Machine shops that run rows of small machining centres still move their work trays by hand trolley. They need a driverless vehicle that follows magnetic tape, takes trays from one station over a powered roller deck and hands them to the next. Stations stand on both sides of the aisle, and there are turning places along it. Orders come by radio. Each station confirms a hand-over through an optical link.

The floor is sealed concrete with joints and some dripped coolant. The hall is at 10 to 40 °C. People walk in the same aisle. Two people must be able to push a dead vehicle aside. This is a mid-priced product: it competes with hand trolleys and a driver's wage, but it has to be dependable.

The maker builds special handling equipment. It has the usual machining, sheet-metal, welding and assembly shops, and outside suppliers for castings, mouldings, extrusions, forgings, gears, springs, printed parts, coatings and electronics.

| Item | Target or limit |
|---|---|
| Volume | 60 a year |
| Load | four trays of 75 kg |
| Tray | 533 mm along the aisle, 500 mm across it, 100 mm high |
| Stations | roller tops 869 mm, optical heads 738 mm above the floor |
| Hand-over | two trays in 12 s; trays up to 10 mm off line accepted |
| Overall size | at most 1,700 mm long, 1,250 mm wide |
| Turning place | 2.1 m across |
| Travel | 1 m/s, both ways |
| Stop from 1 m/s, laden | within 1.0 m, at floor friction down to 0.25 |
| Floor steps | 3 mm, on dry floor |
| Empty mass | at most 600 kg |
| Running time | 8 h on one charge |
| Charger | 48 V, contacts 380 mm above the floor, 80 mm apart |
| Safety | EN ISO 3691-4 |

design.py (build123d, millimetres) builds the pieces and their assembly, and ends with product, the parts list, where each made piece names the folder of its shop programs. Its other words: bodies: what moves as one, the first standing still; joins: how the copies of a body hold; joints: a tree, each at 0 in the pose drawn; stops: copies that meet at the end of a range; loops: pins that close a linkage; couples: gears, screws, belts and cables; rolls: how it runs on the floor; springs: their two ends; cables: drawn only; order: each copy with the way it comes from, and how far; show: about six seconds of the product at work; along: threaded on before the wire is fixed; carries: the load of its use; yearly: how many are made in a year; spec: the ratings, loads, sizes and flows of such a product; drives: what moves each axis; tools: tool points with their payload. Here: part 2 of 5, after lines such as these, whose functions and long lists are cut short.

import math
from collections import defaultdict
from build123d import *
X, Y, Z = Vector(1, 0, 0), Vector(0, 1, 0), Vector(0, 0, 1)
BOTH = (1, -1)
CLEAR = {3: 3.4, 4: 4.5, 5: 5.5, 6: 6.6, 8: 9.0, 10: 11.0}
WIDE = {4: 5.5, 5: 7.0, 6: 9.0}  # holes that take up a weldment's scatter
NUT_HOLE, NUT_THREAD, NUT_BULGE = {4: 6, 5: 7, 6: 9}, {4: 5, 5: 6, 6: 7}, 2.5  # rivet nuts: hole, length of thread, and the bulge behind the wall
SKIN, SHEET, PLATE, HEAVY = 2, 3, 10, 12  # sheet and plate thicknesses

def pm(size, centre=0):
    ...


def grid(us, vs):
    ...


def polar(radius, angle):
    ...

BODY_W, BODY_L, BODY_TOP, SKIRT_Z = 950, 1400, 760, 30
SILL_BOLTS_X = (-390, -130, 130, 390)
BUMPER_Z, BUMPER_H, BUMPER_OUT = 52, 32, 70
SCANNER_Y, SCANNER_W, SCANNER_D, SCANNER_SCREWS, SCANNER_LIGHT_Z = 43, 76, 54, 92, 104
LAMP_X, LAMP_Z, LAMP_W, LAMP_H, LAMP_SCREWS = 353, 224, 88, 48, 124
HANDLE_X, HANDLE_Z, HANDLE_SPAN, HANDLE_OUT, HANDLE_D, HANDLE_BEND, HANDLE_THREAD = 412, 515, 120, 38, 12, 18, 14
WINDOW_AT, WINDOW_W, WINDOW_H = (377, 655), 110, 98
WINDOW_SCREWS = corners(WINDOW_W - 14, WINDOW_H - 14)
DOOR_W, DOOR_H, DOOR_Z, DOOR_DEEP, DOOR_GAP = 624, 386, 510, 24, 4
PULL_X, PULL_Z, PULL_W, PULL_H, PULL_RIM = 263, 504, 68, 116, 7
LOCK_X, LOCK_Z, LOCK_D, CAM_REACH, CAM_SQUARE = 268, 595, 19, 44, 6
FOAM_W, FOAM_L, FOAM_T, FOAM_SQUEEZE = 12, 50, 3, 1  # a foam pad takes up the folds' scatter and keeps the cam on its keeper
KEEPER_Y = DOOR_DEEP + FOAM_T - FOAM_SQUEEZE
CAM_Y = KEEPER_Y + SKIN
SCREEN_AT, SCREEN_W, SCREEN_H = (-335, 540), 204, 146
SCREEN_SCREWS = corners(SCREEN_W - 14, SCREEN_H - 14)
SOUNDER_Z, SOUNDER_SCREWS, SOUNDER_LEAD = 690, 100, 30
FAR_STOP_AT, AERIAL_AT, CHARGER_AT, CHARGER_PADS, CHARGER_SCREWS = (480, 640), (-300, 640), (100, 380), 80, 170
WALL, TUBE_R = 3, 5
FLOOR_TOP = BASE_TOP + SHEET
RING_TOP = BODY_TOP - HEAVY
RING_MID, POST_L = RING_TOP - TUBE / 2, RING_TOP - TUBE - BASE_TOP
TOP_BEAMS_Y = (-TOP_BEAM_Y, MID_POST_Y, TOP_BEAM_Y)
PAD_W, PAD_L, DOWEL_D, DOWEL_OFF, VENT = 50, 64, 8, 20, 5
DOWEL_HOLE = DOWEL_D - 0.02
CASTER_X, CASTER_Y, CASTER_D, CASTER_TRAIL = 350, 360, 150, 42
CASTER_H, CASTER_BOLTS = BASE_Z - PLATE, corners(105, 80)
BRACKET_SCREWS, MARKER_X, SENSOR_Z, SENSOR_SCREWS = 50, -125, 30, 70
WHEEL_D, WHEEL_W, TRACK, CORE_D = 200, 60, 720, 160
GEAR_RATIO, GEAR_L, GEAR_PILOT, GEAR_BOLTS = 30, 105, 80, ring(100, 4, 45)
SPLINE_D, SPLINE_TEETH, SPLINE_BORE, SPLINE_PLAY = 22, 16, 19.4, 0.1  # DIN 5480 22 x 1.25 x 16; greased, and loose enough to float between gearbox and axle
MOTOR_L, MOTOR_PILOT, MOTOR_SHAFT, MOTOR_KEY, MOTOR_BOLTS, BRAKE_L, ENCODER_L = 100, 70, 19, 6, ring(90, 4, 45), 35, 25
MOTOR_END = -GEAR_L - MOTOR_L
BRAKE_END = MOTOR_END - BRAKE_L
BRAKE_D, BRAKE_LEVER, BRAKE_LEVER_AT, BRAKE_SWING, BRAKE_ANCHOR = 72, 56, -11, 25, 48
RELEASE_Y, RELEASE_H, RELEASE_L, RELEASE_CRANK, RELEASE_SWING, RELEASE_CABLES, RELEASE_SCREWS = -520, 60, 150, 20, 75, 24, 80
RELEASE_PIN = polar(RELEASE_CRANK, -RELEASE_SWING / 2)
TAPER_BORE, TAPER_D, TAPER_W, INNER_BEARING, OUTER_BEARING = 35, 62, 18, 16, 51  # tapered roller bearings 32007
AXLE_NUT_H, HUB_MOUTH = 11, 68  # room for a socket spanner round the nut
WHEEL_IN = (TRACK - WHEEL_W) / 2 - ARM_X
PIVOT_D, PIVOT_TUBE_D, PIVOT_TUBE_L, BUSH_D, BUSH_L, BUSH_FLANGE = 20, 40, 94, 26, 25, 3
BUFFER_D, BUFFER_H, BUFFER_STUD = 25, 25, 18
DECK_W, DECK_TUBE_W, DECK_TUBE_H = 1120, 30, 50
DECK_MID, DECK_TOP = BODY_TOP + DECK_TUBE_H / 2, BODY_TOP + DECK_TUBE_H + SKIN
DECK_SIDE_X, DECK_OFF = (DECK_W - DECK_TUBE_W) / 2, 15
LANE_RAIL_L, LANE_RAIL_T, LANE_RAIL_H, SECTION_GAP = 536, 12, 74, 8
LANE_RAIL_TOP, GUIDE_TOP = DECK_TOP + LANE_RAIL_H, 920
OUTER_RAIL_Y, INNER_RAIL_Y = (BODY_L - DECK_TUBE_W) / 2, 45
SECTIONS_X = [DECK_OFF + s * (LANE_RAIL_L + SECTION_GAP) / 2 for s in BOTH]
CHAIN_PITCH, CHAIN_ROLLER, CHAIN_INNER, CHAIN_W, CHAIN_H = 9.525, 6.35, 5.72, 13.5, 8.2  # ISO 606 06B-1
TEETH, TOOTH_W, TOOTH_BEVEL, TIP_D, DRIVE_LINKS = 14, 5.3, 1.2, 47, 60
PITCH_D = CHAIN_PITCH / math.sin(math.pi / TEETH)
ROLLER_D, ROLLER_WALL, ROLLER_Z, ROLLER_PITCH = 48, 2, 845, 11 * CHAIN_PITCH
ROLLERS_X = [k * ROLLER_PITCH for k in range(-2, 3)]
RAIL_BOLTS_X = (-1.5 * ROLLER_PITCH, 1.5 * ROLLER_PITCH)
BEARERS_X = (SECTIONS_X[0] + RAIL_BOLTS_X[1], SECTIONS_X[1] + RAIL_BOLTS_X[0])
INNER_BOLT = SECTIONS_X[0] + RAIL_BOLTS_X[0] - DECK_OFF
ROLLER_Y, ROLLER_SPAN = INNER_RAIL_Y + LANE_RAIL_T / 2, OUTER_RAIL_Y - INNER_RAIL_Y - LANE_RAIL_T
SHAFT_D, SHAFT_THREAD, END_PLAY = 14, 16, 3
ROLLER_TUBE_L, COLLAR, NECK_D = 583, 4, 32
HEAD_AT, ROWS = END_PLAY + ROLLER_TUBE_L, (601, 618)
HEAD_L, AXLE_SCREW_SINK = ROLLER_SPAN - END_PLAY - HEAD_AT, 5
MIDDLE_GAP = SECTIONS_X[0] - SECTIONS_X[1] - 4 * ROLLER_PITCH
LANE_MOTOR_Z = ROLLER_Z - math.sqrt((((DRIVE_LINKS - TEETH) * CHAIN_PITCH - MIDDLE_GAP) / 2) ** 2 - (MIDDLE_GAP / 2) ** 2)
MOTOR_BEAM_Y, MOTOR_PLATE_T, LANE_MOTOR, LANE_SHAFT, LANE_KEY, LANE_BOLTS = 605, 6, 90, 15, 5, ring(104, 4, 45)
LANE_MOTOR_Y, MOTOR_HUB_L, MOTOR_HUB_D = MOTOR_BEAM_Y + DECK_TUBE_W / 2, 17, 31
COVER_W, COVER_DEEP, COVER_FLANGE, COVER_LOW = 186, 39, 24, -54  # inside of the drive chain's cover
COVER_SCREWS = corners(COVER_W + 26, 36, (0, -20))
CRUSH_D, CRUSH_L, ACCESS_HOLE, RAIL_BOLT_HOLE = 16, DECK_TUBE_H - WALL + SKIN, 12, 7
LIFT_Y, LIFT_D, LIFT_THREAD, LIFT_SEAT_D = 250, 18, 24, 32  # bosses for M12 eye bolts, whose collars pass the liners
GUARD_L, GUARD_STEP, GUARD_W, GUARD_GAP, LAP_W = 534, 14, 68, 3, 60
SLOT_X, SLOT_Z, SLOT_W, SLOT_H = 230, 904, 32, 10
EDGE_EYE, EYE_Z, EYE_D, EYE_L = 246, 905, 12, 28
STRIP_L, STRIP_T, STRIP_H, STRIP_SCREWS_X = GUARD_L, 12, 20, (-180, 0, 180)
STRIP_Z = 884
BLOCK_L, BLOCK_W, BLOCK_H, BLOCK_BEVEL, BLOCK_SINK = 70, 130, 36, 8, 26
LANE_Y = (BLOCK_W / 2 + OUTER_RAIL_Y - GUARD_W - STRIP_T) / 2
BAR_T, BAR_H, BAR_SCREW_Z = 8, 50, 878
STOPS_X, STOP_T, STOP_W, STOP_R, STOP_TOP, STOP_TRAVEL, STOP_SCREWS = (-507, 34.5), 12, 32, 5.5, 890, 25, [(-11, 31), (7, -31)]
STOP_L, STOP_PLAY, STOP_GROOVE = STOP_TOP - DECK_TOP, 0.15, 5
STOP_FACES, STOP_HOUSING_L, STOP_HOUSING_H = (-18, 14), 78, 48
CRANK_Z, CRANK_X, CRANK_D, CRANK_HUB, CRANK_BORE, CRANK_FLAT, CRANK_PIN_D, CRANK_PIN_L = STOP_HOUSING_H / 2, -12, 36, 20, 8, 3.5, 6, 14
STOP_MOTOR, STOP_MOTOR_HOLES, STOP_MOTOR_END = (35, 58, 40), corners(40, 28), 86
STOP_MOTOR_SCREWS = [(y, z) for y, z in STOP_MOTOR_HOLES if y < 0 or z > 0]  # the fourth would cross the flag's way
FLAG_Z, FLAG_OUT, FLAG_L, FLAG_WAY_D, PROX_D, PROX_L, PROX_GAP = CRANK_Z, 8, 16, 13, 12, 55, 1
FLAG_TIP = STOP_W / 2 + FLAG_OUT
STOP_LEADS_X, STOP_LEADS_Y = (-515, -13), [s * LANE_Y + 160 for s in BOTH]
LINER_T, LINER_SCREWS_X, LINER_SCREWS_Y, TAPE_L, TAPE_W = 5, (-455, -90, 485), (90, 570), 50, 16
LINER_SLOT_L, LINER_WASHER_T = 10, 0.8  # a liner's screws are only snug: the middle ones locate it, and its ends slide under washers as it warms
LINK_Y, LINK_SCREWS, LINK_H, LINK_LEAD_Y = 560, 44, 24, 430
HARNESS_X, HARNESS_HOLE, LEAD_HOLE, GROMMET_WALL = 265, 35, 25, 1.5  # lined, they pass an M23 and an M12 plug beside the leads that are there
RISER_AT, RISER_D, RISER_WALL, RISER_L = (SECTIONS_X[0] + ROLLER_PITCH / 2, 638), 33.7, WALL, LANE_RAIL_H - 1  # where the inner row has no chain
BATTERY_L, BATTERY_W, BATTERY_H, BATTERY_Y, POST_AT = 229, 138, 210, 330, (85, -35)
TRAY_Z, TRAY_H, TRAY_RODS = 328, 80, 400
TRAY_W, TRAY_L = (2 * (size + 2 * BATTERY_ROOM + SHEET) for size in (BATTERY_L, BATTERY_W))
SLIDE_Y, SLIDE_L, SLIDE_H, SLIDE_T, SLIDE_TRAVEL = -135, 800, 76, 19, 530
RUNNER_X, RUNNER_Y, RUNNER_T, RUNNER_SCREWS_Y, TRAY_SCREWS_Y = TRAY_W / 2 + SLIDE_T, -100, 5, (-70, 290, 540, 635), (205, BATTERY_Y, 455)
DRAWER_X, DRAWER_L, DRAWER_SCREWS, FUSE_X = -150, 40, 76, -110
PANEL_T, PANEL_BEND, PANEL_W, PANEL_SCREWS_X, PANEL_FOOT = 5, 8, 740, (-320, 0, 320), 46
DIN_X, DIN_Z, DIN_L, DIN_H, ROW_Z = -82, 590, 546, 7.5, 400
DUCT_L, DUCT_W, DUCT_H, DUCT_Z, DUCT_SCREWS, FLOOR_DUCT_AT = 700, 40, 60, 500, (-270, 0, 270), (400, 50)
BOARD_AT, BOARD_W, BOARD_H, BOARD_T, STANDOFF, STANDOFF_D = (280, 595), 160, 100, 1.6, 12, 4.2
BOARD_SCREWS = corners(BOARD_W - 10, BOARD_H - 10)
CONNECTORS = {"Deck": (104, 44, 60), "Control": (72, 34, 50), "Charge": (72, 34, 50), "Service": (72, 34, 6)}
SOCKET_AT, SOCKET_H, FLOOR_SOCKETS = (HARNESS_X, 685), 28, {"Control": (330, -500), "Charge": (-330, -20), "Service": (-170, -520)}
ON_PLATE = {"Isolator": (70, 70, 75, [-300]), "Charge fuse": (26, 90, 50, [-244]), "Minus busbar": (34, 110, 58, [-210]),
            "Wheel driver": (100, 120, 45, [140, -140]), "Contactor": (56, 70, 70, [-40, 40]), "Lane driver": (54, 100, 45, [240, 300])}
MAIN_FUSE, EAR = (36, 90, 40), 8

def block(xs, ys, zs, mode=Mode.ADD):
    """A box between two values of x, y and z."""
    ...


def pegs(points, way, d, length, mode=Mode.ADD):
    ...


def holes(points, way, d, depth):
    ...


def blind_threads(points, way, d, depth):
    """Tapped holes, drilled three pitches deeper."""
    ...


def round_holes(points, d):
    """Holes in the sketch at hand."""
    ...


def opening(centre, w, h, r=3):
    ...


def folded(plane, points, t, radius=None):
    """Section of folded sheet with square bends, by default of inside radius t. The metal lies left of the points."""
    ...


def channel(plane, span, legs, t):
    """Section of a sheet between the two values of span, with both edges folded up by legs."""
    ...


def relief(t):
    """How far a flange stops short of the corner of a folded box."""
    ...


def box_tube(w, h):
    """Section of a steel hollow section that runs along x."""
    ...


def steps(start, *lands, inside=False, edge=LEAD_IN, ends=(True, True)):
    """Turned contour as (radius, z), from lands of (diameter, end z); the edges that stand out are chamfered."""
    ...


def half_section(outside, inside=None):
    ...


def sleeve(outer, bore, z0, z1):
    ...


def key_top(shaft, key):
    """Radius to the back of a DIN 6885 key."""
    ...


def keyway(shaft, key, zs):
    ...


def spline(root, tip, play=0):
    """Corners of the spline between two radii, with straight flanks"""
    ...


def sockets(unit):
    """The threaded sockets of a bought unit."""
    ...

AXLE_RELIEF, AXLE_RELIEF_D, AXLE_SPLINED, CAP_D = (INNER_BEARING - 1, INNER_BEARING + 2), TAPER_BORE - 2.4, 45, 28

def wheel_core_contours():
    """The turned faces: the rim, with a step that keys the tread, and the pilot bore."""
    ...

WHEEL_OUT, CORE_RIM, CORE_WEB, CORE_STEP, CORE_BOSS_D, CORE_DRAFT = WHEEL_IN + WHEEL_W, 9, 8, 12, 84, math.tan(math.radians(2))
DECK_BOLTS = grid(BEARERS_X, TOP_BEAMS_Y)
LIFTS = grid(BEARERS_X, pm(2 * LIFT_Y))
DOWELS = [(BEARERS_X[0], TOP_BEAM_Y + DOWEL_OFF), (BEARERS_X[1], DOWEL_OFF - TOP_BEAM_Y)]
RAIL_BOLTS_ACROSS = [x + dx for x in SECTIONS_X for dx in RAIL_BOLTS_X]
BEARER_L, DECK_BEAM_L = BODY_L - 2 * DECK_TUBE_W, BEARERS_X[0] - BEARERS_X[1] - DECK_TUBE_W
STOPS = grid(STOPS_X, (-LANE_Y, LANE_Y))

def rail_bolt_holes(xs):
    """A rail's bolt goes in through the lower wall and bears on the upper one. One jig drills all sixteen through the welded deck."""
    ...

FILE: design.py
def make_deck_bearer():
    with BuildPart() as tube:
        extrude(box_tube(DECK_TUBE_W, DECK_TUBE_H), amount=BEARER_L / 2, both=True)
        holes([(x, 0, DECK_TUBE_H / 2) for x in TOP_BEAMS_Y], -Z, CRUSH_D + 0.2, WALL)
        holes([(x, 0, -DECK_TUBE_H / 2) for x in TOP_BEAMS_Y], Z, CLEAR[10], WALL)
        holes([(x, 0, DECK_TUBE_H / 2) for x in pm(2 * LIFT_Y)], -Z, LIFT_D + 0.2, WALL)
        rail_bolt_holes(pm(2 * INNER_RAIL_Y))
        holes([(y, 0, -DECK_TUBE_H / 2) for _, y in DOWELS], Z, DOWEL_D + 0.2, WALL)
        holes([(x, -DECK_TUBE_W / 2, 0) for x in (*STOP_LEADS_Y, *pm(2 * LINK_LEAD_Y))], Y, LEAD_HOLE, DECK_TUBE_W)
    return tube.part


def make_crush_tube():
    # Takes a deck bolt's clamping force through the hollow bearer
    with BuildPart() as tube:
        revolve(sleeve(CRUSH_D, CLEAR[10], 0, CRUSH_L), Axis.Z)
    return tube.part


def make_lifting_boss():
    # Stands in a bearer and takes an M12 eye bolt, for lifting the deck or the whole empty vehicle
    with BuildPart() as boss:
        pegs(ORIGIN, Z, LIFT_D, CRUSH_L)
        blind_threads([(0, 0, CRUSH_L)], -Z, 12, LIFT_THREAD)
    return boss.part


def make_deck_beam():
    # Carries an inner rail or a lane motor, whose push bolt passes through it
    with BuildPart() as tube:
        extrude(box_tube(DECK_TUBE_W, DECK_TUBE_H), amount=DECK_BEAM_L / 2, both=True)
        rail_bolt_holes(pm(2 * INNER_BOLT))
        holes([(0, 0, DECK_TUBE_H / 2)], -Z, NUT_HOLE[6], WALL)
        holes([(0, 0, -DECK_TUBE_H / 2)], Z, CLEAR[6], WALL)
        holes([(HARNESS_X - DECK_OFF, -DECK_TUBE_W / 2, 0)], Y, HARNESS_HOLE, DECK_TUBE_W)
    return tube.part


def make_motor_plate():
    # Its slots let the motor move down to tension the chain, or drop out with its sprocket
    with BuildPart() as plate:
        with BuildSketch():
            with Locations((0, 20)):
                RectangleRounded(COVER_W + 2 * COVER_FLANGE, 150, 6)
            with Locations((0, -40)):
                SlotCenterToCenter(90, 42, rotation=90, mode=Mode.SUBTRACT)
            round_holes(COVER_SCREWS, 5)
            with Locations(*LANE_BOLTS):
                SlotOverall(CLEAR[8] + 10, CLEAR[8], rotation=90, mode=Mode.SUBTRACT)
        extrude(amount=MOTOR_PLATE_T)
    return plate.part


def make_chain_cover():
    # Shuts the motor's sprocket and chain off from the bay behind the door; z = 0 is the motor's axis
    half, top, low = COVER_W / 2, DECK_TOP - SKIN - 3 - LANE_MOTOR_Z, COVER_LOW - SKIN + relief(SKIN)
    hat = [(-half - COVER_FLANGE, 0), (-half, 0), (-half, COVER_DEEP), (half, COVER_DEEP), (half, 0), (half + COVER_FLANGE, 0)]
    with BuildPart() as cover:
        extrude(folded(Plane.XY.offset(low), hat, SKIN), amount=top - low, dir=Z)
        extrude(folded(Plane.YZ, [(COVER_DEEP, top), (COVER_DEEP, COVER_LOW), (1, COVER_LOW)], SKIN), amount=half + SKIN - relief(SKIN), both=True)
        holes([(x, 0, z) for x, z in COVER_SCREWS], Y, CLEAR[5], SKIN)
    return cover.part


def stop_seat(points, screw_hole):
    """Cuts the way for a stop's pin and flag, and its two screw holes."""
    for x, y in points:
        opening((x, y + FLAG_OUT / 2), STOP_T + 4, STOP_W + FLAG_OUT + 4, 5)
        round_holes([(x + u, y + v) for u, v in STOP_SCREWS], screw_hole)


def make_gate_plate():
    # Carries the stop at the lane's mouth between the deck's side and a bearer
    a, b = DECK_TUBE_W / 2 - DECK_SIDE_X - STOPS_X[0], BEARERS_X[1] - DECK_TUBE_W / 2 - STOPS_X[0]
    with BuildPart() as plate:
        with BuildSketch():
            with Locations(((a + b) / 2, 0)):
                Rectangle(b - a, 100)
            stop_seat([(0, 0)], 6)
        extrude(amount=HEAVY / 2, both=True)
    return plate.part


def make_divider_plate(s=1):
    # Carries the stop between a lane's two trays, and takes their knock in torsion
    a, b = INNER_RAIL_Y + DECK_TUBE_W / 2 - LANE_Y, MOTOR_BEAM_Y - DECK_TUBE_W / 2 - LANE_Y
    with BuildPart() as plate:
        with BuildSketch():
            with Locations((0, s * (a + b) / 2)):
                Rectangle(64, b - a)
            stop_seat([(0, 0)], 6)
        extrude(amount=PLATE / 2, both=True)
    return plate.part


def make_front_divider_plate():
    return make_divider_plate(-1)


def liner_screws(s, rows=LINER_SCREWS_X):
    return grid(rows, [s * y for y in LINER_SCREWS_Y])


def make_deck_sheet():
    with BuildPart() as sheet:
        with BuildSketch():
            RectangleRounded(DECK_W - 2 * TUBE_R - 2, BODY_L - 2 * TUBE_R - 2, 3)
            round_holes(DECK_BOLTS, CRUSH_D + 1.5)
            round_holes(LIFTS, LIFT_D + 1.5)
            stop_seat(STOPS, WIDE[6])
            round_holes(grid(STOP_LEADS_X, STOP_LEADS_Y), LEAD_HOLE)
            for s in BOTH:
                round_holes(grid(RAIL_BOLTS_ACROSS, (s * INNER_RAIL_Y, s * OUTER_RAIL_Y)), WIDE[6])
                round_holes([(DECK_OFF, s * MOTOR_BEAM_Y)], NUT_HOLE[6] + 0.6)
                round_holes([(RISER_AT[0], s * RISER_AT[1])], LEAD_HOLE)
                round_holes(liner_screws(s), NUT_HOLE[4])
                opening((DECK_OFF, s * (ROLLER_Y + ROWS[0])), MIDDLE_GAP + 46, CHAIN_W + 8, 6)  # for the drive chain
        extrude(amount=SKIN)
    return sheet.part


def make_rear_liner(s=1):
    # Raises a lane's floor to 4 under its rollers, so that they draw no finger in
    (x0, x1), (y0, y1) = (STOPS_X[0] + STOP_FACES[1] + 2, SECTIONS_X[0] + ROLLERS_X[-1] + ROLLER_D / 2), (ROLLER_Y + 2, OUTER_RAIL_Y - GUARD_W - 2)
    lead = (STOP_LEADS_X[1], STOP_LEADS_Y[s < 0])
    station, middle, aisle = LINER_SCREWS_X
    with BuildPart() as liner:
        with BuildSketch():
            with Locations(((x0 + x1) / 2, s * (y0 + y1) / 2)):
                RectangleRounded(x1 - x0, y1 - y0, 3)
            opening((DECK_OFF, s * LANE_Y), 2 * (STOPS_X[1] + STOP_FACES[1] + 2 - DECK_OFF), STOP_HOUSING_L + 4)
            opening((DECK_OFF, s * y1), 30, 2 * (y1 - MOTOR_BEAM_Y) + 30)
            round_holes([(x, y) for x, y in DECK_BOLTS if s * y > 0], 24)
            round_holes([(x, y) for x, y in LIFTS if s * y > 0], LIFT_SEAT_D)
            round_holes([lead], LEAD_HOLE + 7)
            round_holes(liner_screws(s, [middle]), WIDE[4])
            with Locations(*liner_screws(s, [station, aisle])):
                SlotOverall(LINER_SLOT_L, WIDE[4], mode=Mode.SUBTRACT)
        extrude(amount=LINER_T)
    return liner.part


def make_front_liner():
    return make_rear_liner(-1)


# ======== Lanes
LANE_RAIL_AXLES, AXLE_HOLE, AXLE_SINK_D, RAIL_THREADS = ROLLER_Z - DECK_TOP, 8.4, 15, {4: 12, 5: 14, 6: 16}


def make_lane_rail():
    """The screw heads sink into its -y face; z = 0 is its underside."""
    with BuildPart() as rail:
        block(pm(LANE_RAIL_L), pm(LANE_RAIL_T), (0, LANE_RAIL_H))
        axles = [(x, -LANE_RAIL_T / 2, LANE_RAIL_AXLES) for x in ROLLERS_X]
        holes(axles, Y, AXLE_HOLE, LANE_RAIL_T)
        holes(axles, Y, AXLE_SINK_D, AXLE_SCREW_SINK)
        blind_threads([(x, 0, LANE_RAIL_H) for x in ROLLERS_X], -Z, 4, RAIL_THREADS[4])
        blind_threads([(x, 0, 0) for x in RAIL_BOLTS_X], Z, 6, RAIL_THREADS[6])
        for s in BOTH:
            blind_threads([(s * LANE_RAIL_L / 2, 0, BAR_SCREW_Z - DECK_TOP)], -X * s, 5, RAIL_THREADS[5])
    return rail.part


GUARD_HIGH, GUARD_LOW = GUIDE_TOP - LANE_RAIL_TOP - SKIN, GUARD_GAP - LANE_RAIL_H
GUARD_INSIDE = [(GUARD_STEP + SKIN, SKIN), (GUARD_STEP + SKIN, GUARD_HIGH), (GUARD_W - SKIN, GUARD_HIGH), (GUARD_W - SKIN, GUARD_LOW)]


def make_guard_end():
    # Keeps fingers out of a guard's outer end
    beside_rail = LANE_RAIL_T / 2 + 1
    with BuildPart() as end:
        with BuildSketch(Plane.YZ) as outline:
            Polygon((beside_rail, GUARD_LOW), *GUARD_INSIDE[::-1], (beside_rail, SKIN), align=None)
            fillet(outline.vertices().group_by(Axis.Y)[-1], 3)
        extrude(amount=SKIN / 2, both=True)
    return end.part


def make_guard_lap():
    with BuildPart() as lap:
        extrude(folded(Plane.YZ, [*GUARD_INSIDE[:1:-1], (GUARD_STEP + 3 * SKIN, GUARD_HIGH)], SKIN), amount=LAP_W / 2, both=True)
    return lap.part


def make_lead_shelf():
    # Lies on a lane's outer rails under both guards.
    # y = 0 is the rails' middle; the notches let the guards' lap and rivet nuts pass
    length, outer, inner = GUARD_L + LANE_RAIL_L + SECTION_GAP - 10, LANE_RAIL_T / 2, SKIN + 1 - GUARD_W
    with BuildPart() as shelf:
        with BuildSketch():
            with Locations((DECK_OFF, (outer + inner) / 2)):
                RectangleRounded(length, outer - inner, 2)
            opening((DECK_OFF, outer), SECTION_GAP, 2 * LANE_RAIL_T, 2)
            opening((DECK_OFF, inner), LAP_W + 4, 2 * SKIN, 1)
            for centre in SECTIONS_X:
                round_holes([(centre + x, 0) for x in ROLLERS_X], CLEAR[4])
                for x in STRIP_SCREWS_X:
                    opening((centre + x, inner), 12, 24)
            round_holes([(RISER_AT[0], RISER_AT[1] - OUTER_RAIL_Y)], LEAD_HOLE)
        extrude(amount=SKIN / 2, both=True)
    return shelf.part


def make_lead_riser():
    # Stands between two grommets
    with BuildPart() as riser:
        revolve(sleeve(RISER_D, RISER_D - 2 * RISER_WALL, 0, RISER_L), Axis.Z)
    return riser.part


def make_chain_guard():
    with BuildPart() as guard:
        extrude(folded(Plane.YZ, [(-LANE_RAIL_T / 2, SKIN), *GUARD_INSIDE], SKIN), amount=GUARD_L / 2, both=True)
        with BuildSketch(Plane.XZ.offset(-GUARD_W)):  # its skirt combs between the rollers
            with Locations(*grid(ROLLERS_X, [-LANE_RAIL_H])):
                SlotCenterToCenter(2 * LANE_RAIL_AXLES, ROLLER_D + 2 * GUARD_GAP, rotation=90)
        extrude(amount=SKIN, mode=Mode.SUBTRACT)
        with BuildSketch(Plane.XZ.offset(-GUARD_STEP)):
            with Locations(*grid(pm(2 * SLOT_X), [SLOT_Z - LANE_RAIL_TOP])):
                SlotOverall(SLOT_W + 0.2, SLOT_H + 0.2)
        extrude(amount=-SKIN, mode=Mode.SUBTRACT)
        holes([(x, 0, SKIN) for x in ROLLERS_X], Z, CLEAR[4], SKIN)
        holes([(x, GUARD_W, EYE_Z - LANE_RAIL_TOP) for x in (-EDGE_EYE, 0, EDGE_EYE)], -Y, EYE_D + 0.4, SKIN)
        holes([(x, GUARD_W, STRIP_Z - LANE_RAIL_TOP) for x in STRIP_SCREWS_X], -Y, NUT_HOLE[4], SKIN)
    return guard.part


STRIP_FLARE, STRIP_SINK_D = (40, 10), 9.2


def make_guide_strip():
    """Its back is z = 0; both ends are flared out to the guard's mouth, and lead in a tray that is 13 off its line."""
    half, (run, drop) = STRIP_L / 2, STRIP_FLARE
    with BuildPart() as strip:
        with BuildSketch(Plane.XZ):
            Polygon((-half, 0), (half, 0), (half, STRIP_T - drop), (half - run, STRIP_T), (run - half, STRIP_T), (-half, STRIP_T - drop), align=None)
        extrude(amount=STRIP_H / 2, both=True)
        with Locations(*[(x, 0, STRIP_T) for x in STRIP_SCREWS_X]):
            CounterSinkHole(CLEAR[4] / 2, STRIP_SINK_D / 2, STRIP_T, counter_sink_angle=90)
    return strip.part


BLOCKS_X, BLOCK_SINK_D = ROLLERS_X[::2], 8


def make_centre_cover():
    with BuildPart() as cover:
        with BuildSketch():
            RectangleRounded(LANE_RAIL_L, 2 * INNER_RAIL_Y + LANE_RAIL_T + 2, 3)
            round_holes(grid(BLOCKS_X, pm(2 * INNER_RAIL_Y)), CLEAR[4])
        extrude(amount=SKIN)
    return cover.part


def guide_block_plan():
    (x, y), (run, drop) = (BLOCK_L / 2, BLOCK_W / 2), (20, 12)
    quarter = [(x, y - drop), (x - run, y)]
    half = quarter + [(-u, v) for u, v in quarter[::-1]]
    return half + [(-u, -v) for u, v in half]


def make_guide_block():
    """Parts the two lanes and guides the inner edges of the trays."""
    with BuildPart() as guide:
        with BuildSketch():
            Polygon(*guide_block_plan(), align=None)
        extrude(amount=BLOCK_H)
        chamfer(guide.edges().group_by(Axis.Z)[-1], BLOCK_BEVEL)
        with Locations(*[(0, y, BLOCK_H) for y in pm(2 * INNER_RAIL_Y)]):
            CounterBoreHole(CLEAR[4] / 2, BLOCK_SINK_D / 2, BLOCK_H - BLOCK_SINK, BLOCK_H)
    return guide.part


BAR_L, BAR_SCREWS_Y = 2 * OUTER_RAIL_Y + LANE_RAIL_T + 8, [s * y for s in BOTH for y in (INNER_RAIL_Y, OUTER_RAIL_Y)]


def make_stop_bar():
    """Closes both lanes on the aisle side."""
    with BuildPart() as bar:
        block(pm(BAR_L), pm(BAR_T), pm(BAR_H))
        holes([(x, -BAR_T / 2, BAR_SCREW_Z - GUIDE_TOP + BAR_H / 2) for x in BAR_SCREWS_Y], Y, CLEAR[5], BAR_T)
    return bar.part


STOP_SINK, STOP_SINK_D, MOTOR_SINK, MOTOR_SINK_D = 7, 11, 4.5, 8
CHAMBER_D, CHAMBER_DEEP, CRANK_PIN_HOLE = CRANK_D + 2, 17, CRANK_PIN_D - 0.02
YOKE = pm(CRANK_PIN_D + 0.2, CRANK_Z + STOP_TRAVEL / 2)
FLAG_WAY_Y, FLAG_WAY_H, FLAG_REAMED = FLAG_TIP + 2 - FLAG_WAY_D / 2, FLAG_Z + PROX_D / 2 + 1, FLAG_L - FLAG_OUT + 0.5
FLAG_DRILL, FLAG_DRILLED = 7.7, FLAG_REAMED + 1


def stop_way():
    with BuildSketch() as way:
        RectangleRounded(STOP_T + 2 * STOP_PLAY, STOP_W + 2 * STOP_PLAY, STOP_R + STOP_PLAY)
    return way.sketch


def make_stop_housing():
    # Guides the pin over its whole height; the crank turns in the chamber on its -x side, and the flag runs past the sensor on its +y side
    (back, front), h = STOP_FACES, STOP_HOUSING_H
    with BuildPart() as housing:
        block(STOP_FACES, pm(STOP_HOUSING_L), (0, h))
        extrude(stop_way(), amount=h, mode=Mode.SUBTRACT)
        holes([(back, 0, CRANK_Z)], X, CHAMBER_D, CHAMBER_DEEP)
        holes([(0, FLAG_WAY_Y, 0)], Z, FLAG_WAY_D, FLAG_WAY_H)
        holes([(0, FLAG_WAY_Y, FLAG_Z)], Y, PROX_D, STOP_HOUSING_L)
        with Locations(*[(x, y, h) for x, y in STOP_SCREWS]):
            CounterBoreHole(CLEAR[6] / 2, STOP_SINK_D / 2, STOP_SINK, h)
        with Locations(*[Plane((front, y, CRANK_Z + z), z_dir=X) for y, z in STOP_MOTOR_SCREWS]):
            CounterBoreHole(CLEAR[4] / 2, MOTOR_SINK_D / 2, MOTOR_SINK, front - back)
    return housing.part


def make_stop_pin():
    # The crank pin runs in its greased groove, and the flag is pressed into its edge
    with BuildPart() as pin:
        with BuildSketch():
            RectangleRounded(STOP_T, STOP_W, STOP_R)
        extrude(amount=STOP_L)
        block((-STOP_T / 2, STOP_GROOVE - STOP_T / 2), pm(STOP_W), YOKE, Mode.SUBTRACT)
        holes([(0, STOP_W / 2, FLAG_Z)], -Y, DOWEL_HOLE, FLAG_REAMED)
        holes([(0, STOP_W / 2, FLAG_Z)], -Y, FLAG_DRILL, FLAG_DRILLED)
    return pin.part


def make_stop_crank(tapped=True):
    # Its half disc holds the crank pin; the set screw goes in from the other side
    with BuildPart() as crank:
        with BuildSketch():
            Circle(CRANK_D / 2)
            Rectangle(CRANK_D, CRANK_D, align=(Align.CENTER, Align.MAX), mode=Mode.SUBTRACT)
            Circle(CRANK_HUB / 2)
            round_holes([(0, 0)], CRANK_BORE)
            round_holes([(0, STOP_TRAVEL / 2)], CRANK_PIN_HOLE)
        extrude(amount=PLATE / 2, both=True)
        if tapped:
            holes([(0, -CRANK_HUB / 2, 0)], Y, 4, CRANK_HUB / 2)
    return crank.part


# ======== Battery tray and electrical plate
TRAY_RODS_X, FUSE_SCREWS_X = pm(TRAY_RODS), pm(MAIN_FUSE[1] + 2 * EAR, FUSE_X)


def make_battery_tray():
    """Hangs between the slides; its plug is on the -y wall and its handle on the other."""
    with BuildPart() as tray:
        extrude(channel(Plane.YZ, pm(TRAY_L), TRAY_H, SHEET), amount=TRAY_W / 2 - relief(SHEET), both=True)
        extrude(channel(Plane.XZ, pm(TRAY_W), TRAY_H, SHEET), amount=TRAY_L / 2 - relief(SHEET), both=True)
        holes([(x, 0, 0) for x in TRAY_RODS_X], Z, NUT_HOLE[6], SHEET)
        holes([(-TRAY_W / 2, y - BATTERY_Y, TRAY_H / 2) for y in TRAY_SCREWS_Y], X, CLEAR[6], TRAY_W)
        holes([(x, -TRAY_L / 2, TRAY_H / 2) for x in pm(DRAWER_SCREWS, DRAWER_X)], Y, CLEAR[5], SHEET)
        holes([(x, TRAY_L / 2, TRAY_H / 2) for x in pm(HANDLE_SPAN)], -Y, CLEAR[6], SHEET)
    return tray.part


def make_clamp_bar():
    """Holds all four blocks down, and carries the main fuse."""
    with BuildPart() as bar:
        extrude(channel(Plane.YZ, pm(54), 24, SHEET), amount=TRAY_RODS / 2 + 15, both=True)
        holes([(x, 0, 0) for x in TRAY_RODS_X], Z, CLEAR[6], SHEET)
        holes([(x, 0, 0) for x in FUSE_SCREWS_X], Z, NUT_HOLE[4], SHEET)
    return bar.part


def ear_screws(name):
    _, h, _, xs = ON_PLATE[name]
    return grid(xs, pm(h + 2 * EAR, ROW_Z))


DIN_SCREWS = grid(pm(DIN_L - 20, DIN_X), [DIN_Z])
PLATE_DUCT_SCREWS = grid(DUCT_SCREWS, [DUCT_Z])
SOCKET_HOLES = grid(pm(CONNECTORS["Deck"][0], SOCKET_AT[0]), [SOCKET_AT[1]])
STANDOFFS = [(BOARD_AT[0] + x, BOARD_AT[1] + z) for x, z in BOARD_SCREWS]


def make_electrical_plate():
    """Thick enough to be tapped, and the drivers' heat spreader. Its face is y = 0; the foot is folded back."""
    with BuildPart() as plate:
        extrude(folded(Plane.YZ, [(0, RING_TOP - 5), (0, FLOOR_TOP), (PANEL_FOOT + 14, FLOOR_TOP)], PANEL_T, PANEL_BEND), amount=PANEL_W / 2, both=True)
        holes([(x, 0, RING_MID) for x in PANEL_SCREWS_X], Y, 8, PANEL_T)
        holes([(x, PANEL_FOOT, FLOOR_TOP) for x in PANEL_SCREWS_X], Z, 8, PANEL_T)
        tapped = DIN_SCREWS + PLATE_DUCT_SCREWS + SOCKET_HOLES + [p for name in ON_PLATE for p in ear_screws(name)]
        holes([(x, 0, z) for x, z in tapped], Y, 4, PANEL_T)
        holes([(x, 0, z) for x, z in STANDOFFS], Y, STANDOFF_D, PANEL_T)
    return plate.part


def make_io_board():
    with BuildPart() as board:
        with BuildSketch():
            RectangleRounded(BOARD_W, BOARD_H, 2)
            round_holes(BOARD_SCREWS, 3.2)
        extrude(amount=BOARD_T)
    return board.part


# ======== Bought parts. What mounts through a panel has the panel's face at z = 0 and its body below.
CAP_HEAD, BUTTON_HEAD = {3: 5.5, 4: 7, 5: 8.5, 6: 10, 8: 13, 10: 16}, {3: 5.7, 4: 7.6, 5: 9.5, 6: 10.5, 8: 14}
SOCKET, FLATS = {3: 2.5, 4: 3, 5: 4, 6: 5, 8: 6, 10: 8}, {6: 10, 8: 13, 10: 16, 12: 18}
ORIGIN = [(0, 0, 0)]


def hexagon(flats, z):
    with BuildSketch(Plane.XY.offset(z)) as six:
        RegularPolygon(flats / 2, 6, major_radius=False)
    return six.sketch


def rounded_box(w, h, r, z):
    with BuildSketch(Plane.XY.offset(z)) as box:
        RectangleRounded(w, h, r)
    return box.sketch


def plain(start, *lands):
    """Half section of a solid round part, from lands of (diameter, end z)."""
    return half_section(steps(start, *lands, edge=1e3, ends=(False, False)))


def make_screw(standard, d, length):
    r, shank = d / 2, [(d / 2 - 0.1 * d, -length), (d / 2, 0.1 * d - length)]
    head, top = {"ISO4762": ([(r, 0), (CAP_HEAD.get(d, 0) / 2, 0), (CAP_HEAD.get(d, 0) / 2, d)], d),
                 "ISO7380": ([(r, 0), *((BUTTON_HEAD.get(d, 0) * u, d * v) for u, v in ((0.5, 0), (0.5, 0.08), (0.42, 0.3), (0.22, 0.55)))], 0.55 * d),
                 "ISO10642": ([(r, -0.62 * d), (1.12 * d, 0)], 0)}.get(standard, ([(r, 0)], 0))
    with BuildPart() as screw:
        revolve(half_section(shank + head), Axis.Z)
        if standard == "ISO4017":
            extrude(hexagon(FLATS[d], 0), amount={6: 4, 8: 5.3, 10: 6.4, 12: 7.5}[d])
        elif standard != "ROD":
            extrude(hexagon(SOCKET[d] if standard == "ISO4762" else 0.55 * d, top), amount=-0.4 * d, mode=Mode.SUBTRACT)
    return screw.part


def make_nut(d, flats, h, collar=0):
    with BuildPart() as nut:
        extrude(hexagon(flats, 0), amount=h)
        if collar:
            pegs([(0, 0, h)], Z, 0.93 * flats, collar)
        holes(ORIGIN, Z, d, h + collar)
    return nut.part


def make_ring(bore, outer, h, z=0):
    with BuildPart() as part:
        revolve(sleeve(outer, bore, z, z + h), Axis.Z)
    return part.part


def make_rivet_nut(d, grip):
    start = grip + NUT_BULGE
    with BuildPart() as nut:
        revolve(plain(-start - NUT_THREAD[d], (NUT_HOLE[d], -start), (NUT_HOLE[d] + NUT_BULGE, -grip), (NUT_HOLE[d], 0)), Axis.Z)
        holes(ORIGIN, -Z, d, start + NUT_THREAD[d])
        holes(ORIGIN, -Z, d + 0.6, start)
    return nut.part


def make_hub_cap():
    with BuildPart() as cap:
        pegs(ORIGIN, -Z, CAP_D, 7)
        holes([(0, 0, -1.5)], -Z, CAP_D - 3, 7)
    return cap.part


def make_dowel(d, length):
    with BuildPart() as dowel:
        revolve(half_section(steps(0, (d, length), edge=0.1 * d)), Axis.Z)
    return dowel.part


def make_pivot_bush():
    """ISO 2795, with its bore as it is after pressing."""
    start = BUSH_FLANGE - BUSH_L
    with BuildPart() as bush:
        revolve(half_section(steps(start, (BUSH_D + 0.04, 0), (32, BUSH_FLANGE)), steps(start, (PIVOT_D + 0.02, BUSH_FLANGE), inside=True)), Axis.Z)
    return bush.part


def make_hinge_screw():
    shoulder = DOOR_GAP + SKIN + 0.2
    with BuildPart() as screw:
        revolve(plain(-10, (5, 0), (6, shoulder), (10, shoulder + 4.5)), Axis.Z)
        extrude(hexagon(3, shoulder + 4.5), amount=-2.5, mode=Mode.SUBTRACT)
    return screw.part


def make_axle_nut():
    with BuildPart() as nut:
        revolve(half_section([(25, 0), (25, AXLE_NUT_H - 3), (22, AXLE_NUT_H)], [(TAPER_BORE / 2, 0), (TAPER_BORE / 2, AXLE_NUT_H)]), Axis.Z)
        with PolarLocations(25, 4):
            Box(4, 5, 2 * AXLE_NUT_H, mode=Mode.SUBTRACT)
    return nut.part


def make_buffer():
    with BuildPart() as buffer:
        revolve(plain(-BUFFER_STUD, (6, 0), (BUFFER_D, BUFFER_H)), Axis.Z)
    return buffer.part


def make_caster_plate():
    with BuildPart() as plate:
        extrude(rounded_box(135, 110, 10, CASTER_H), amount=-6)
        revolve(plain(156, (26, 163.9), (16, 176), (84, CASTER_H - 6)), Axis.Z)
        holes([(x, y, CASTER_H) for x, y in CASTER_BOLTS], -Z, CLEAR[10], 6)
    return plate.part


def make_caster_fork():
    r = CASTER_D / 2
    with BuildPart() as fork:
        with BuildSketch(Plane.YZ.offset(26), Plane.YZ.offset(-31)):
            Polygon((-27, 170), (-27, 145), (CASTER_TRAIL - 16, r - 16), (CASTER_TRAIL + 18, r - 16), (CASTER_TRAIL + 18, r + 14), (27, 170), align=None)
        extrude(amount=5)
        revolve(sleeve(84, 16.1, 164, 175.95), Axis.Z)
        pegs([(-31, CASTER_TRAIL, r)], X, 12, 62)
        for s in BOTH:
            pegs([(s * 31, CASTER_TRAIL, r)], X * s, 20, 6)
    return fork.part


def make_caster_wheel():
    r = CASTER_D / 2
    side = [(6.05, 25.9), (22, 25.9), (26, 12), (r - 20, 12), (r - 16, 23), (r - 3, 23), (r, 20)]
    with BuildPart() as wheel:
        with BuildSketch(Plane.XZ):
            Polygon(*((u, -v) for u, v in side), *side[::-1], align=None)
        revolve(axis=Axis.Z)
    return wheel.part


def make_tyre():
    bonded = [(r + 0.02, z) for r, z in wheel_core_contours()[0]]
    with BuildPart() as tyre:
        revolve(half_section(steps(WHEEL_IN, (WHEEL_D, WHEEL_OUT), edge=3), bonded), Axis.Z)
    return tyre.part


def make_gearbox_case():
    with BuildPart() as case:
        revolve(plain(-GEAR_L + 20, (86, 0), (GEAR_PILOT - 0.04, 3)), Axis.Z)
        extrude(rounded_box(92, 92, 8, 0), amount=-18)
        extrude(rounded_box(82, 82, 6, -GEAR_L), amount=20)
        revolve(plain(-GEAR_L, (MOTOR_PILOT, 4 - GEAR_L), (26, -98.1), (30.2, -50.1), (60.2, -9.9), (SPLINE_D + 0.1, 3)), Axis.Z, mode=Mode.SUBTRACT)
        holes([(x, y, 0) for x, y in GEAR_BOLTS], -Z, 8, 16)
        holes([(x, y, -GEAR_L) for x, y in MOTOR_BOLTS], Z, 6, 14)
    return case.part

def make_gearbox_output():
    with BuildPart() as output:
        revolve(plain(-50, (60, -10), (SPLINE_D, 3)), Axis.Z)
        with BuildSketch(Plane.XY.offset(3)):
            Polygon(*spline(9.45, SPLINE_D / 2 - 0.15), align=None)
        extrude(amount=37)
    return output.part


def make_gearbox_input():
    with BuildPart() as sun:
        revolve(plain(-98, (30, -50.2)), Axis.Z)
        holes([(0, 0, -98)], Z, MOTOR_SHAFT, 30)
        keyway(MOTOR_SHAFT, MOTOR_KEY, (-98, -68))
    return sun.part


def make_motor_stator():
    with BuildPart() as stator:
        revolve(plain(MOTOR_END, (76, -GEAR_L), (MOTOR_PILOT - 0.04, 3 - GEAR_L)), Axis.Z)
        extrude(rounded_box(80, 80, 6, -GEAR_L), amount=-10)
        block((30, 54), pm(36), pm(40, MOTOR_END + 50))
        sockets("Motor stator")
        revolve(plain(MOTOR_END, (12.1, MOTOR_END + 14.9), (40.6, -GEAR_L - 19.9), (MOTOR_SHAFT + 0.1, 3 - GEAR_L)), Axis.Z, mode=Mode.SUBTRACT)
        holes([(x, y, -GEAR_L) for x, y in MOTOR_BOLTS], -Z, CLEAR[6], 10)
    return stator.part


def make_motor_rotor():
    with BuildPart() as rotor:
        revolve(plain(BRAKE_END - 15, (12, MOTOR_END + 15), (40, -GEAR_L - 20), (MOTOR_SHAFT - 0.02, 35 - GEAR_L)), Axis.Z)
        block((0, key_top(MOTOR_SHAFT, MOTOR_KEY)), pm(MOTOR_KEY), (-96, -72))
    return rotor.part


def make_motor_brake():
    """Drawn about its middle, x up, with the groove for its release lever and the anchor for that lever's cable."""
    (a, b), (c, d) = pm(BRAKE_L), pm(6.2, BRAKE_LEVER_AT)
    with BuildPart() as brake:
        revolve(plain(a, (BRAKE_D, c), (60, d), (BRAKE_D, b)), Axis.Z)
        holes([(0, 0, a)], Z, 12.4, BRAKE_L)
        block(pm(24), (15, BRAKE_ANCHOR), (a, c))
        block((-12, BRAKE_LEVER + 8), (BRAKE_ANCHOR - 4, BRAKE_ANCHOR), (a, d + 3))
        holes([(BRAKE_LEVER, BRAKE_ANCHOR, BRAKE_LEVER_AT)], -Y, 5.5, 4)
        sockets("Motor brake")
    return brake.part


def make_brake_lever():
    with BuildPart() as lever:
        with BuildSketch(Plane.XY.offset(BRAKE_LEVER_AT)):
            Circle(BRAKE_D / 2 - 1)
            with Locations(polar(BRAKE_LEVER / 2, -BRAKE_SWING / 2)):
                SlotCenterToCenter(BRAKE_LEVER, 12, rotation=-BRAKE_SWING / 2)
            round_holes([(0, 0)], 60.1)
        extrude(amount=3, both=True)
    return lever.part


def make_release_base():
    """Foot and cheeks of the hand lever, with its pivot and two stop pins; z = 0 is the floor."""
    stop_pins = [Vector(0, 12, 26), Vector(0, -12, 20).rotate(Axis.X, RELEASE_SWING)]
    with BuildPart() as base:
        block(pm(RELEASE_SCREWS + 20), (-30, 30), (0, 4))
        block(pm(58), (-30, 30), (0, 26))
        block(pm(50), (-30, 30), (0, 22), Mode.SUBTRACT)
        block(pm(16), (-30, 8), (26, RELEASE_H + 32))
        block(pm(16), (8, 18), (RELEASE_H + 20, RELEASE_H + 32))
        block(pm(10.2), (-30, 18), (42, RELEASE_H + 32), Mode.SUBTRACT)
        pegs([p + Vector(-8, 0, RELEASE_H) for p in (Vector(), *stop_pins)], X, 8, 16)
        holes([(x, 0, 0) for x in pm(RELEASE_SCREWS)], Z, CLEAR[6], 4)
        holes([(x, RELEASE_PIN[0], 22) for x in pm(RELEASE_CABLES)], Z, 5.5, 4)
        sockets("Release base")
    return base.part


def make_release_lever():
    with BuildPart() as lever:
        with BuildSketch(Plane.YZ):
            with Locations((0, RELEASE_H + RELEASE_L / 2)):
                SlotCenterToCenter(RELEASE_L, 16, rotation=90)
            with Locations((RELEASE_PIN[0] / 2, RELEASE_H + RELEASE_PIN[1] / 2)):
                SlotCenterToCenter(RELEASE_CRANK, 10, rotation=-RELEASE_SWING / 2)
            round_holes([(0, RELEASE_H)], 8.1)
        extrude(amount=5, both=True)
        pegs([(-RELEASE_CABLES / 2 - 4, RELEASE_PIN[0], RELEASE_H + RELEASE_PIN[1])], X, 7, RELEASE_CABLES + 8)
        pegs([(0, 0, RELEASE_H + RELEASE_L - 80)], Z, 24, 90)
    return lever.part


def make_encoder():
    with BuildPart() as encoder:
        revolve(half_section(steps(BRAKE_END - ENCODER_L, (58, BRAKE_END), edge=2, ends=(True, False))), Axis.Z)
        holes([(0, 0, BRAKE_END)], -Z, 12.4, 16)
        sockets("Motor encoder")
    return encoder.part


LANE_MOTOR_L = 162


def make_lane_motor():
    with BuildPart() as motor:
        extrude(rounded_box(LANE_MOTOR, LANE_MOTOR, 5, 0), amount=-65)
        revolve(plain(-LANE_MOTOR_L, (70, 40 - LANE_MOTOR_L), (86, 0), (40, 3)), Axis.Z)
        revolve(plain(-40.1, (40.2, -19.9), (LANE_SHAFT + 0.1, 3)), Axis.Z, mode=Mode.SUBTRACT)
        holes([(x, y, 0) for x, y in LANE_BOLTS], -Z, 8, 16)
        sockets("Lane motor")
    return motor.part


def make_lane_motor_shaft():
    with BuildPart() as shaft:
        revolve(plain(-40, (40, -20), (LANE_SHAFT - 0.02, 38)), Axis.Z)
        block((0, key_top(LANE_SHAFT, LANE_KEY)), pm(LANE_KEY), (10, 36))
    return shaft.part


def tooth_gaps():
    """Each gap as five points: tip, flank foot, root, flank foot, tip. A flank is an arc about the next roller."""
    seat = CHAIN_ROLLER / 2 + 0.075
    flank, r, tip = CHAIN_PITCH - seat, PITCH_D / 2, TIP_D / 2
    spread = math.degrees(math.acos((r * r + tip * tip - flank * flank) / (2 * r * tip)))
    gaps, step = [], 360 / TEETH
    for k in range(TEETH):
        before, here, after = (Vector(polar(r, (k + n) * step)) for n in (-1, 0, 1))
        feet = [here + (other - here).normalized() * seat for other in (before, after)]
        gaps.append([Vector(polar(tip, (k - 1) * step + spread)), feet[0], Vector(polar(r - seat, k * step)), feet[1], Vector(polar(tip, (k + 1) * step - spread))])
    return gaps, flank


def sprocket_outline():
    gaps, flank = tooth_gaps()
    with BuildSketch() as outline:
        with BuildLine():
            for gap, following in zip(gaps, gaps[1:] + gaps[:1]):
                RadiusArc(gap[0], gap[1], -flank)
                ThreePointArc(*gap[1:4])
                RadiusArc(gap[3], gap[4], -flank)
                RadiusArc(gap[4], following[0], -TIP_D / 2)
        make_face()
    return outline.sketch


def rim(middle):
    """Turned contour of a row of teeth, bevelled at both sides."""
    (a, b), r = pm(TOOTH_W, middle), TIP_D / 2 + 0.1
    return [(r - 4, a), (r, a + TOOTH_BEVEL), (r, b - TOOTH_BEVEL), (r - 4, b)]


def cut_teeth(middle):
    with BuildSketch(Plane.XY.offset(middle)) as gaps:
        Circle(TIP_D / 2 + 1)
        add(sprocket_outline(), mode=Mode.SUBTRACT)
    extrude(gaps.sketch, amount=TOOTH_W / 2, both=True, mode=Mode.SUBTRACT)


def make_roller_tube():
    # A roller's bearings lie in its ends and aren't drawn
    with BuildPart() as tube:
        revolve(half_section(steps(0, (ROLLER_D, ROLLER_TUBE_L), edge=1.5, ends=(True, False))), Axis.Z)
        holes([(0, 0, 14)], Z, ROLLER_D - 2 * ROLLER_WALL, ROLLER_TUBE_L)
        holes(ORIGIN, Z, SHAFT_D + 0.1, ROLLER_TUBE_L)
    return tube.part


def make_sprocket_head():
    rows = [z - HEAD_AT for z in ROWS]
    outside = [(ROLLER_D / 2, 0), (ROLLER_D / 2, COLLAR), (NECK_D / 2, COLLAR)]
    for z in rows:
        outside += [(NECK_D / 2, z - TOOTH_W / 2), *rim(z), (NECK_D / 2, z + TOOTH_W / 2)]
    with BuildPart() as head:
        revolve(half_section([*outside, (NECK_D / 2, HEAD_L)]), Axis.Z)
        holes(ORIGIN, Z, SHAFT_D + 0.1, HEAD_L)
        for z in rows:
            cut_teeth(z)
    return head.part


def make_roller_shaft():
    with BuildPart() as shaft:
        revolve(half_section(steps(0, (SHAFT_D, ROLLER_SPAN), edge=0.3)), Axis.Z)
        blind_threads(ORIGIN, Z, 8, SHAFT_THREAD)
        blind_threads([(0, 0, ROLLER_SPAN)], -Z, 8, SHAFT_THREAD)
    return shaft.part


MOTOR_ROW, SET_SCREW_AT = pm(TOOTH_W), -TOOTH_W / 2 - MOTOR_HUB_L / 2 - 2


def make_motor_sprocket():
    start = MOTOR_ROW[0] - MOTOR_HUB_L
    with BuildPart() as sprocket:
        revolve(half_section(steps(start, (MOTOR_HUB_D, MOTOR_ROW[0]), ends=(True, False)) + rim(0), steps(start, (LANE_SHAFT, MOTOR_ROW[1]), inside=True)), Axis.Z)
        cut_teeth(0)
        keyway(LANE_SHAFT, LANE_KEY, (start, MOTOR_ROW[1]))
        holes([(MOTOR_HUB_D / 2, 0, SET_SCREW_AT)], -X, 5, MOTOR_HUB_D / 2 - LANE_SHAFT / 2)
    return sprocket.part


def make_wear_tape():
    # The slack runs of the chain loops slide on it once they have worn in
    with BuildPart() as tape:
        block(pm(TAPE_L), pm(TAPE_W), (0, 1))
    return tape.part


def make_chain(centres):
    """A closed chain round sprockets at the centres; its side plates straddle the teeth."""
    def hull(radius):
        with BuildSketch() as band:
            if len(centres) == 2:
                SlotCenterToCenter(math.dist(*centres), 2 * radius)
            else:
                Polygon(*centres, align=None)
                offset(amount=radius)
        return band.sketch

    with BuildPart() as chain:
        extrude(hull((PITCH_D + CHAIN_H) / 2), amount=CHAIN_W / 2, both=True)
        extrude(hull((PITCH_D - CHAIN_H) / 2), amount=CHAIN_W, both=True, mode=Mode.SUBTRACT)
        extrude(hull(TIP_D / 2 + 0.02), amount=CHAIN_INNER / 2, both=True, mode=Mode.SUBTRACT)
    return chain.part


def make_stop_motor():
    """Its mounting face is z = 0; the motor lies along x."""
    deep, length, high = STOP_MOTOR
    with BuildPart() as motor:
        extrude(rounded_box(length, high, 4, 0), amount=-deep)
        pegs([(0, 0, -deep / 2)], X, 31, STOP_MOTOR_END)
        revolve(plain(-20.1, (20.2, -4.9), (CRANK_BORE + 0.1, 0)), Axis.Z, mode=Mode.SUBTRACT)
        holes([(x, y, 0) for x, y in STOP_MOTOR_HOLES], -Z, 4, 10)
        sockets("Stop motor")
    return motor.part


def make_stop_motor_shaft():
    end = CRANK_X + PLATE / 2 - STOP_FACES[0]
    with BuildPart() as shaft:
        revolve(plain(-20, (20, -5), (CRANK_BORE - 0.02, end)), Axis.Z)
        block(pm(CRANK_BORE), (-CRANK_BORE, -CRANK_FLAT), (1, end), Mode.SUBTRACT)
    return shaft.part


def make_stop_sensor():
    with BuildPart() as sensor:
        pegs(ORIGIN, Z, PROX_D, PROX_L)
        sockets("Stop sensor")
    return sensor.part


def make_slot_plug():
    with BuildPart() as plug:
        with BuildSketch():
            SlotOverall(SLOT_W + 4, SLOT_H + 4)
        extrude(amount=1)
        with BuildSketch():
            SlotOverall(SLOT_W, SLOT_H)
        extrude(amount=-6)
        with BuildSketch(Plane.YZ):
            Polygon((-SLOT_H / 2, -6), (SLOT_H / 2, -6), (SLOT_H / 2 + 0.6, -SKIN - 0.05), (-SLOT_H / 2 - 0.6, -SKIN - 0.05), align=None)
        extrude(amount=8, both=True)
        block(pm(SLOT_W - SLOT_H), pm(SLOT_H - 2), (-6, 0), Mode.SUBTRACT)
    return plug.part


def make_photo_eye():
    with BuildPart() as eye:
        revolve(plain(-EYE_L, (EYE_D, 0), (16, 1)), Axis.Z)
        sockets("Photo eye")
    return eye.part


def make_optical_link():
    with BuildPart() as link:
        extrude(rounded_box(26, LINK_SCREWS + 16, 3, 0), amount=-LINK_H)
        sockets("Optical link")
        holes([(0, y, 0) for y in pm(LINK_SCREWS)], -Z, CLEAR[4], LINK_H)
    return link.part


def make_scanner():
    with BuildPart() as scanner:
        extrude(rounded_box(SCANNER_SCREWS + 14, 64, 5, 0), amount=-52)
        with BuildSketch():
            SlotOverall(SCANNER_W, SCANNER_D)
        extrude(amount=48)
        chamfer(scanner.edges().group_by(Axis.Z)[-1], 3)
        sockets("Scanner")
        holes([(x, 0, 0) for x in pm(SCANNER_SCREWS)], -Z, 4, 10)
    return scanner.part


def make_floor_sensor(name, length):
    with BuildPart() as sensor:
        block(pm(length), (-30, 20), (0, 17))
        holes([(x, 0, 0) for x in pm(SENSOR_SCREWS)], Z, 4, 10)
        sockets(name)
    return sensor.part


def make_bumper():
    with BuildPart() as bumper:
        with BuildSketch(Plane.YZ) as nose:
            Rectangle(BUMPER_H, BUMPER_OUT, align=(Align.CENTER, Align.MIN))
            fillet(nose.vertices().group_by(Axis.Y)[-1], 12)
            opening((0, BUMPER_OUT - 26), BUMPER_H - 8, 44, 8)
        extrude(amount=BODY_W / 2 - 3, both=True)
        holes([(x, 0, 0) for x in SILL_BOLTS_X], Z, 5, 10)
        sockets("Bumper")
    return bumper.part


def make_lamp():
    with BuildPart() as lamp:
        with BuildSketch(Plane.XY.offset(-30)):
            SlotOverall(LAMP_W, LAMP_H)
        extrude(amount=40)
        fillet(lamp.edges().group_by(Axis.Z)[-1], 9)
        with BuildSketch(Plane.XY.offset(-SKIN)):
            SlotOverall(LAMP_SCREWS + 20, LAMP_H + 8)
        extrude(amount=-6)
        holes([(x, 0, -SKIN) for x in pm(LAMP_SCREWS)], -Z, 4, 6)
        sockets("Lamp")
    return lamp.part


def make_display():
    with BuildPart() as display:
        extrude(rounded_box(WINDOW_W - 2, WINDOW_H - 2, 3, -SKIN), amount=-SHEET)
        extrude(rounded_box(WINDOW_W - 28, WINDOW_H - 28, 3, -SKIN), amount=-30)
        holes([(x, y, -SKIN) for x, y in WINDOW_SCREWS], -Z, CLEAR[4], SHEET)
        sockets("Display")
    return display.part


def make_pull():
    w, h = PULL_W - 2 * PULL_RIM, PULL_H - 2 * PULL_RIM
    with BuildPart() as pull:
        extrude(rounded_box(PULL_W, PULL_H, 5, 0), amount=2.5)
        extrude(rounded_box(w, h, 2, 0), amount=-22)
        with BuildSketch(Plane.XZ):
            Polygon((-w / 2, -7), (w / 2, -7), (w / 2 + 0.7, -SKIN - 0.05), (-w / 2 - 0.7, -SKIN - 0.05), align=None)
        extrude(amount=15, both=True)
        extrude(rounded_box(w - 3, h - 3, 2, -20), amount=20, mode=Mode.SUBTRACT)
        extrude(rounded_box(w - 16, h - 16, 8, 0), amount=2.5, mode=Mode.SUBTRACT)
    return pull.part


def make_door_pad():
    with BuildPart() as pad:
        block((1, 1 + FOAM_W), (KEEPER_Y - FOAM_T, KEEPER_Y), pm(FOAM_L))
    return pad.part


def make_lock_body():
    with BuildPart() as body:
        revolve(half_section([(LOCK_D / 2, 0.2 - CAM_Y), (LOCK_D / 2, 0), (13, 0), (13, 2), (11, 4)], [(6.05, 0.2 - CAM_Y), (6.05, 1), (7.6, 1), (7.6, 4)]), Axis.Z)
    return body.part


def make_lock_plug():
    with BuildPart() as plug:
        revolve(plain(-CAM_Y, (12, 1.05), (15, 4)), Axis.Z)
        block(pm(CAM_SQUARE), pm(CAM_SQUARE), (-CAM_Y, 0.2 - CAM_Y - SHEET))
        block(pm(1.6), pm(8), (-4, 4), Mode.SUBTRACT)
        holes([(0, 0, -CAM_Y - SHEET)], Z, 4, 11)
    return plug.part


def make_panel_part(name, *front):
    """A 22 mm button, switch or aerial; front: its lands outside the panel."""
    with BuildPart() as part:
        revolve(half_section([(10, -48), (10, -14), (11, -14), (11, 0), *steps(0, *front, edge=1.5, ends=(False, True))]), Axis.Z)
        sockets(name)
    return part.part


def make_key_switch():
    with BuildPart() as switch:
        add(make_panel_part("Key switch", (30, 10), (22, 13)))
        block(pm(1.6), pm(8), (3, 13), Mode.SUBTRACT)
    return switch.part


def make_screen_case():
    with BuildPart() as case:
        extrude(rounded_box(SCREEN_W, SCREEN_H, 5, 0), amount=9)
        extrude(rounded_box(SCREEN_W - 28, SCREEN_H - 28, 3, 0), amount=-36)
        block(pm(SCREEN_W - 28), pm(SCREEN_H - 28), (7, 9), Mode.SUBTRACT)
        holes([(x, y, 0) for x, y in SCREEN_SCREWS], Z, 4, 7.5)
    return case.part


def make_screen_glass():
    with BuildPart() as glass:
        block(pm(SCREEN_W - 30.4), pm(SCREEN_H - 30.4), (7, 8.8))
    return glass.part


def make_sounder():
    with BuildPart() as sounder:
        extrude(rounded_box(SOUNDER_SCREWS + 16, 66, 8, 0), amount=8)
        revolve(plain(8, (62, 44)), Axis.Z)
        holes([(x, 0, 0) for x in pm(SOUNDER_SCREWS)], Z, 4, 8)
        sockets("Sounder")
    return sounder.part


COLLAR_L, STUD_L, NUT_M8_H, LUG_T, LUG_L = 12, 32, 6.8, 2, 34


def make_charging_block():
    """Its collars take the studs through the panel."""
    with BuildPart() as insulator:
        extrude(rounded_box(CHARGER_SCREWS + 20, 70, 6, 0), amount=14)
        for x in pm(CHARGER_PADS):
            block(pm(60, x), pm(50), (8, 14), Mode.SUBTRACT)
            pegs([(x, 0, 0)], -Z, 19.5, COLLAR_L)
            holes([(x, 0, 8)], -Z, 8, 8 + COLLAR_L)
        holes([(x, 0, 0) for x in pm(CHARGER_SCREWS)], Z, 5, 11)
    return insulator.part


def make_charging_pad():
    with BuildPart() as pad:
        block(pm(60), pm(50), (8, 13))
        pegs([(0, 0, 8)], -Z, 8, 8 + STUD_L)
    return pad.part


def make_cable_lug():
    with BuildPart() as lug:
        with BuildSketch():
            with Locations((5, 0)):
                SlotCenterToCenter(10, 15)
            round_holes([(0, 0)], 8.4)
        extrude(amount=LUG_T)
        pegs([(14, 0, 4)], X, 8, LUG_L - 14)
    return lug.part


def make_battery():
    with BuildPart() as battery:
        extrude(rounded_box(BATTERY_L, BATTERY_W, 5, 0), amount=BATTERY_H)
        chamfer(battery.edges().group_by(Axis.Z)[0], 3)
        pegs([(s * POST_AT[0], POST_AT[1], BATTERY_H) for s in BOTH], Z, 20, 8)
    return battery.part


def make_post_cover():
    with BuildPart() as cover:
        revolve(half_section([(13, 0), (13, 14), (6, 22)], [(9.7, 0), (9.7, 13), (3.5, 22)]), Axis.Z)
    return cover.part


def make_battery_pad(t):
    with BuildPart() as pad:
        block(pm(100), pm(25), (0, t))
    return pad.part


# A slide's members lie along x, with z from the runner toward the tray; its balls and latch aren't drawn
SLIDE_OUTER_HOLES, SLIDE_INNER_HOLES = ([(y - SLIDE_Y, 0) for y in ys] for ys in (RUNNER_SCREWS_Y, TRAY_SCREWS_Y))
SLIDE_FOOT, SLIDE_NECK, SLIDE_WEB, SLIDE_STOPS = 64, 54, 6, pm(36)


def make_slide_outer():
    with BuildPart() as member:
        block((0, SLIDE_L), pm(SLIDE_H), (0, SLIDE_T - 3))
        block((0, SLIDE_L), pm(SLIDE_FOOT + 0.2), (SLIDE_WEB, SLIDE_WEB + 6.2), Mode.SUBTRACT)
        block((0, SLIDE_L), pm(SLIDE_NECK + 0.2), (SLIDE_WEB, SLIDE_T), Mode.SUBTRACT)
        for y in SLIDE_STOPS:
            block((10, 20 + SLIDE_TRAVEL), pm(6, y), (SLIDE_WEB - 3, SLIDE_WEB), Mode.SUBTRACT)
        holes([(x, y, 0) for x, y in SLIDE_OUTER_HOLES], Z, 6, SLIDE_WEB)
    return member.part


def make_slide_inner():
    with BuildPart() as member:
        block((0, SLIDE_L), pm(SLIDE_FOOT), (SLIDE_WEB + 0.1, SLIDE_WEB + 6.1))
        block((0, SLIDE_L), pm(SLIDE_NECK), (SLIDE_WEB + 0.1, SLIDE_T))
        block((20, SLIDE_L), pm(SLIDE_NECK - 10), (SLIDE_WEB, SLIDE_T - 8), Mode.SUBTRACT)
        for y in SLIDE_STOPS:
            block((10, 20), pm(5, y), (SLIDE_WEB - 2.5, SLIDE_T - 8))
        block((SLIDE_L - 30, SLIDE_L), pm(20), (SLIDE_T, SLIDE_T + 8))  # the latch's release tab
        holes([(x, y, SLIDE_T) for x, y in SLIDE_INNER_HOLES], -Z, 6, 8)
    return member.part
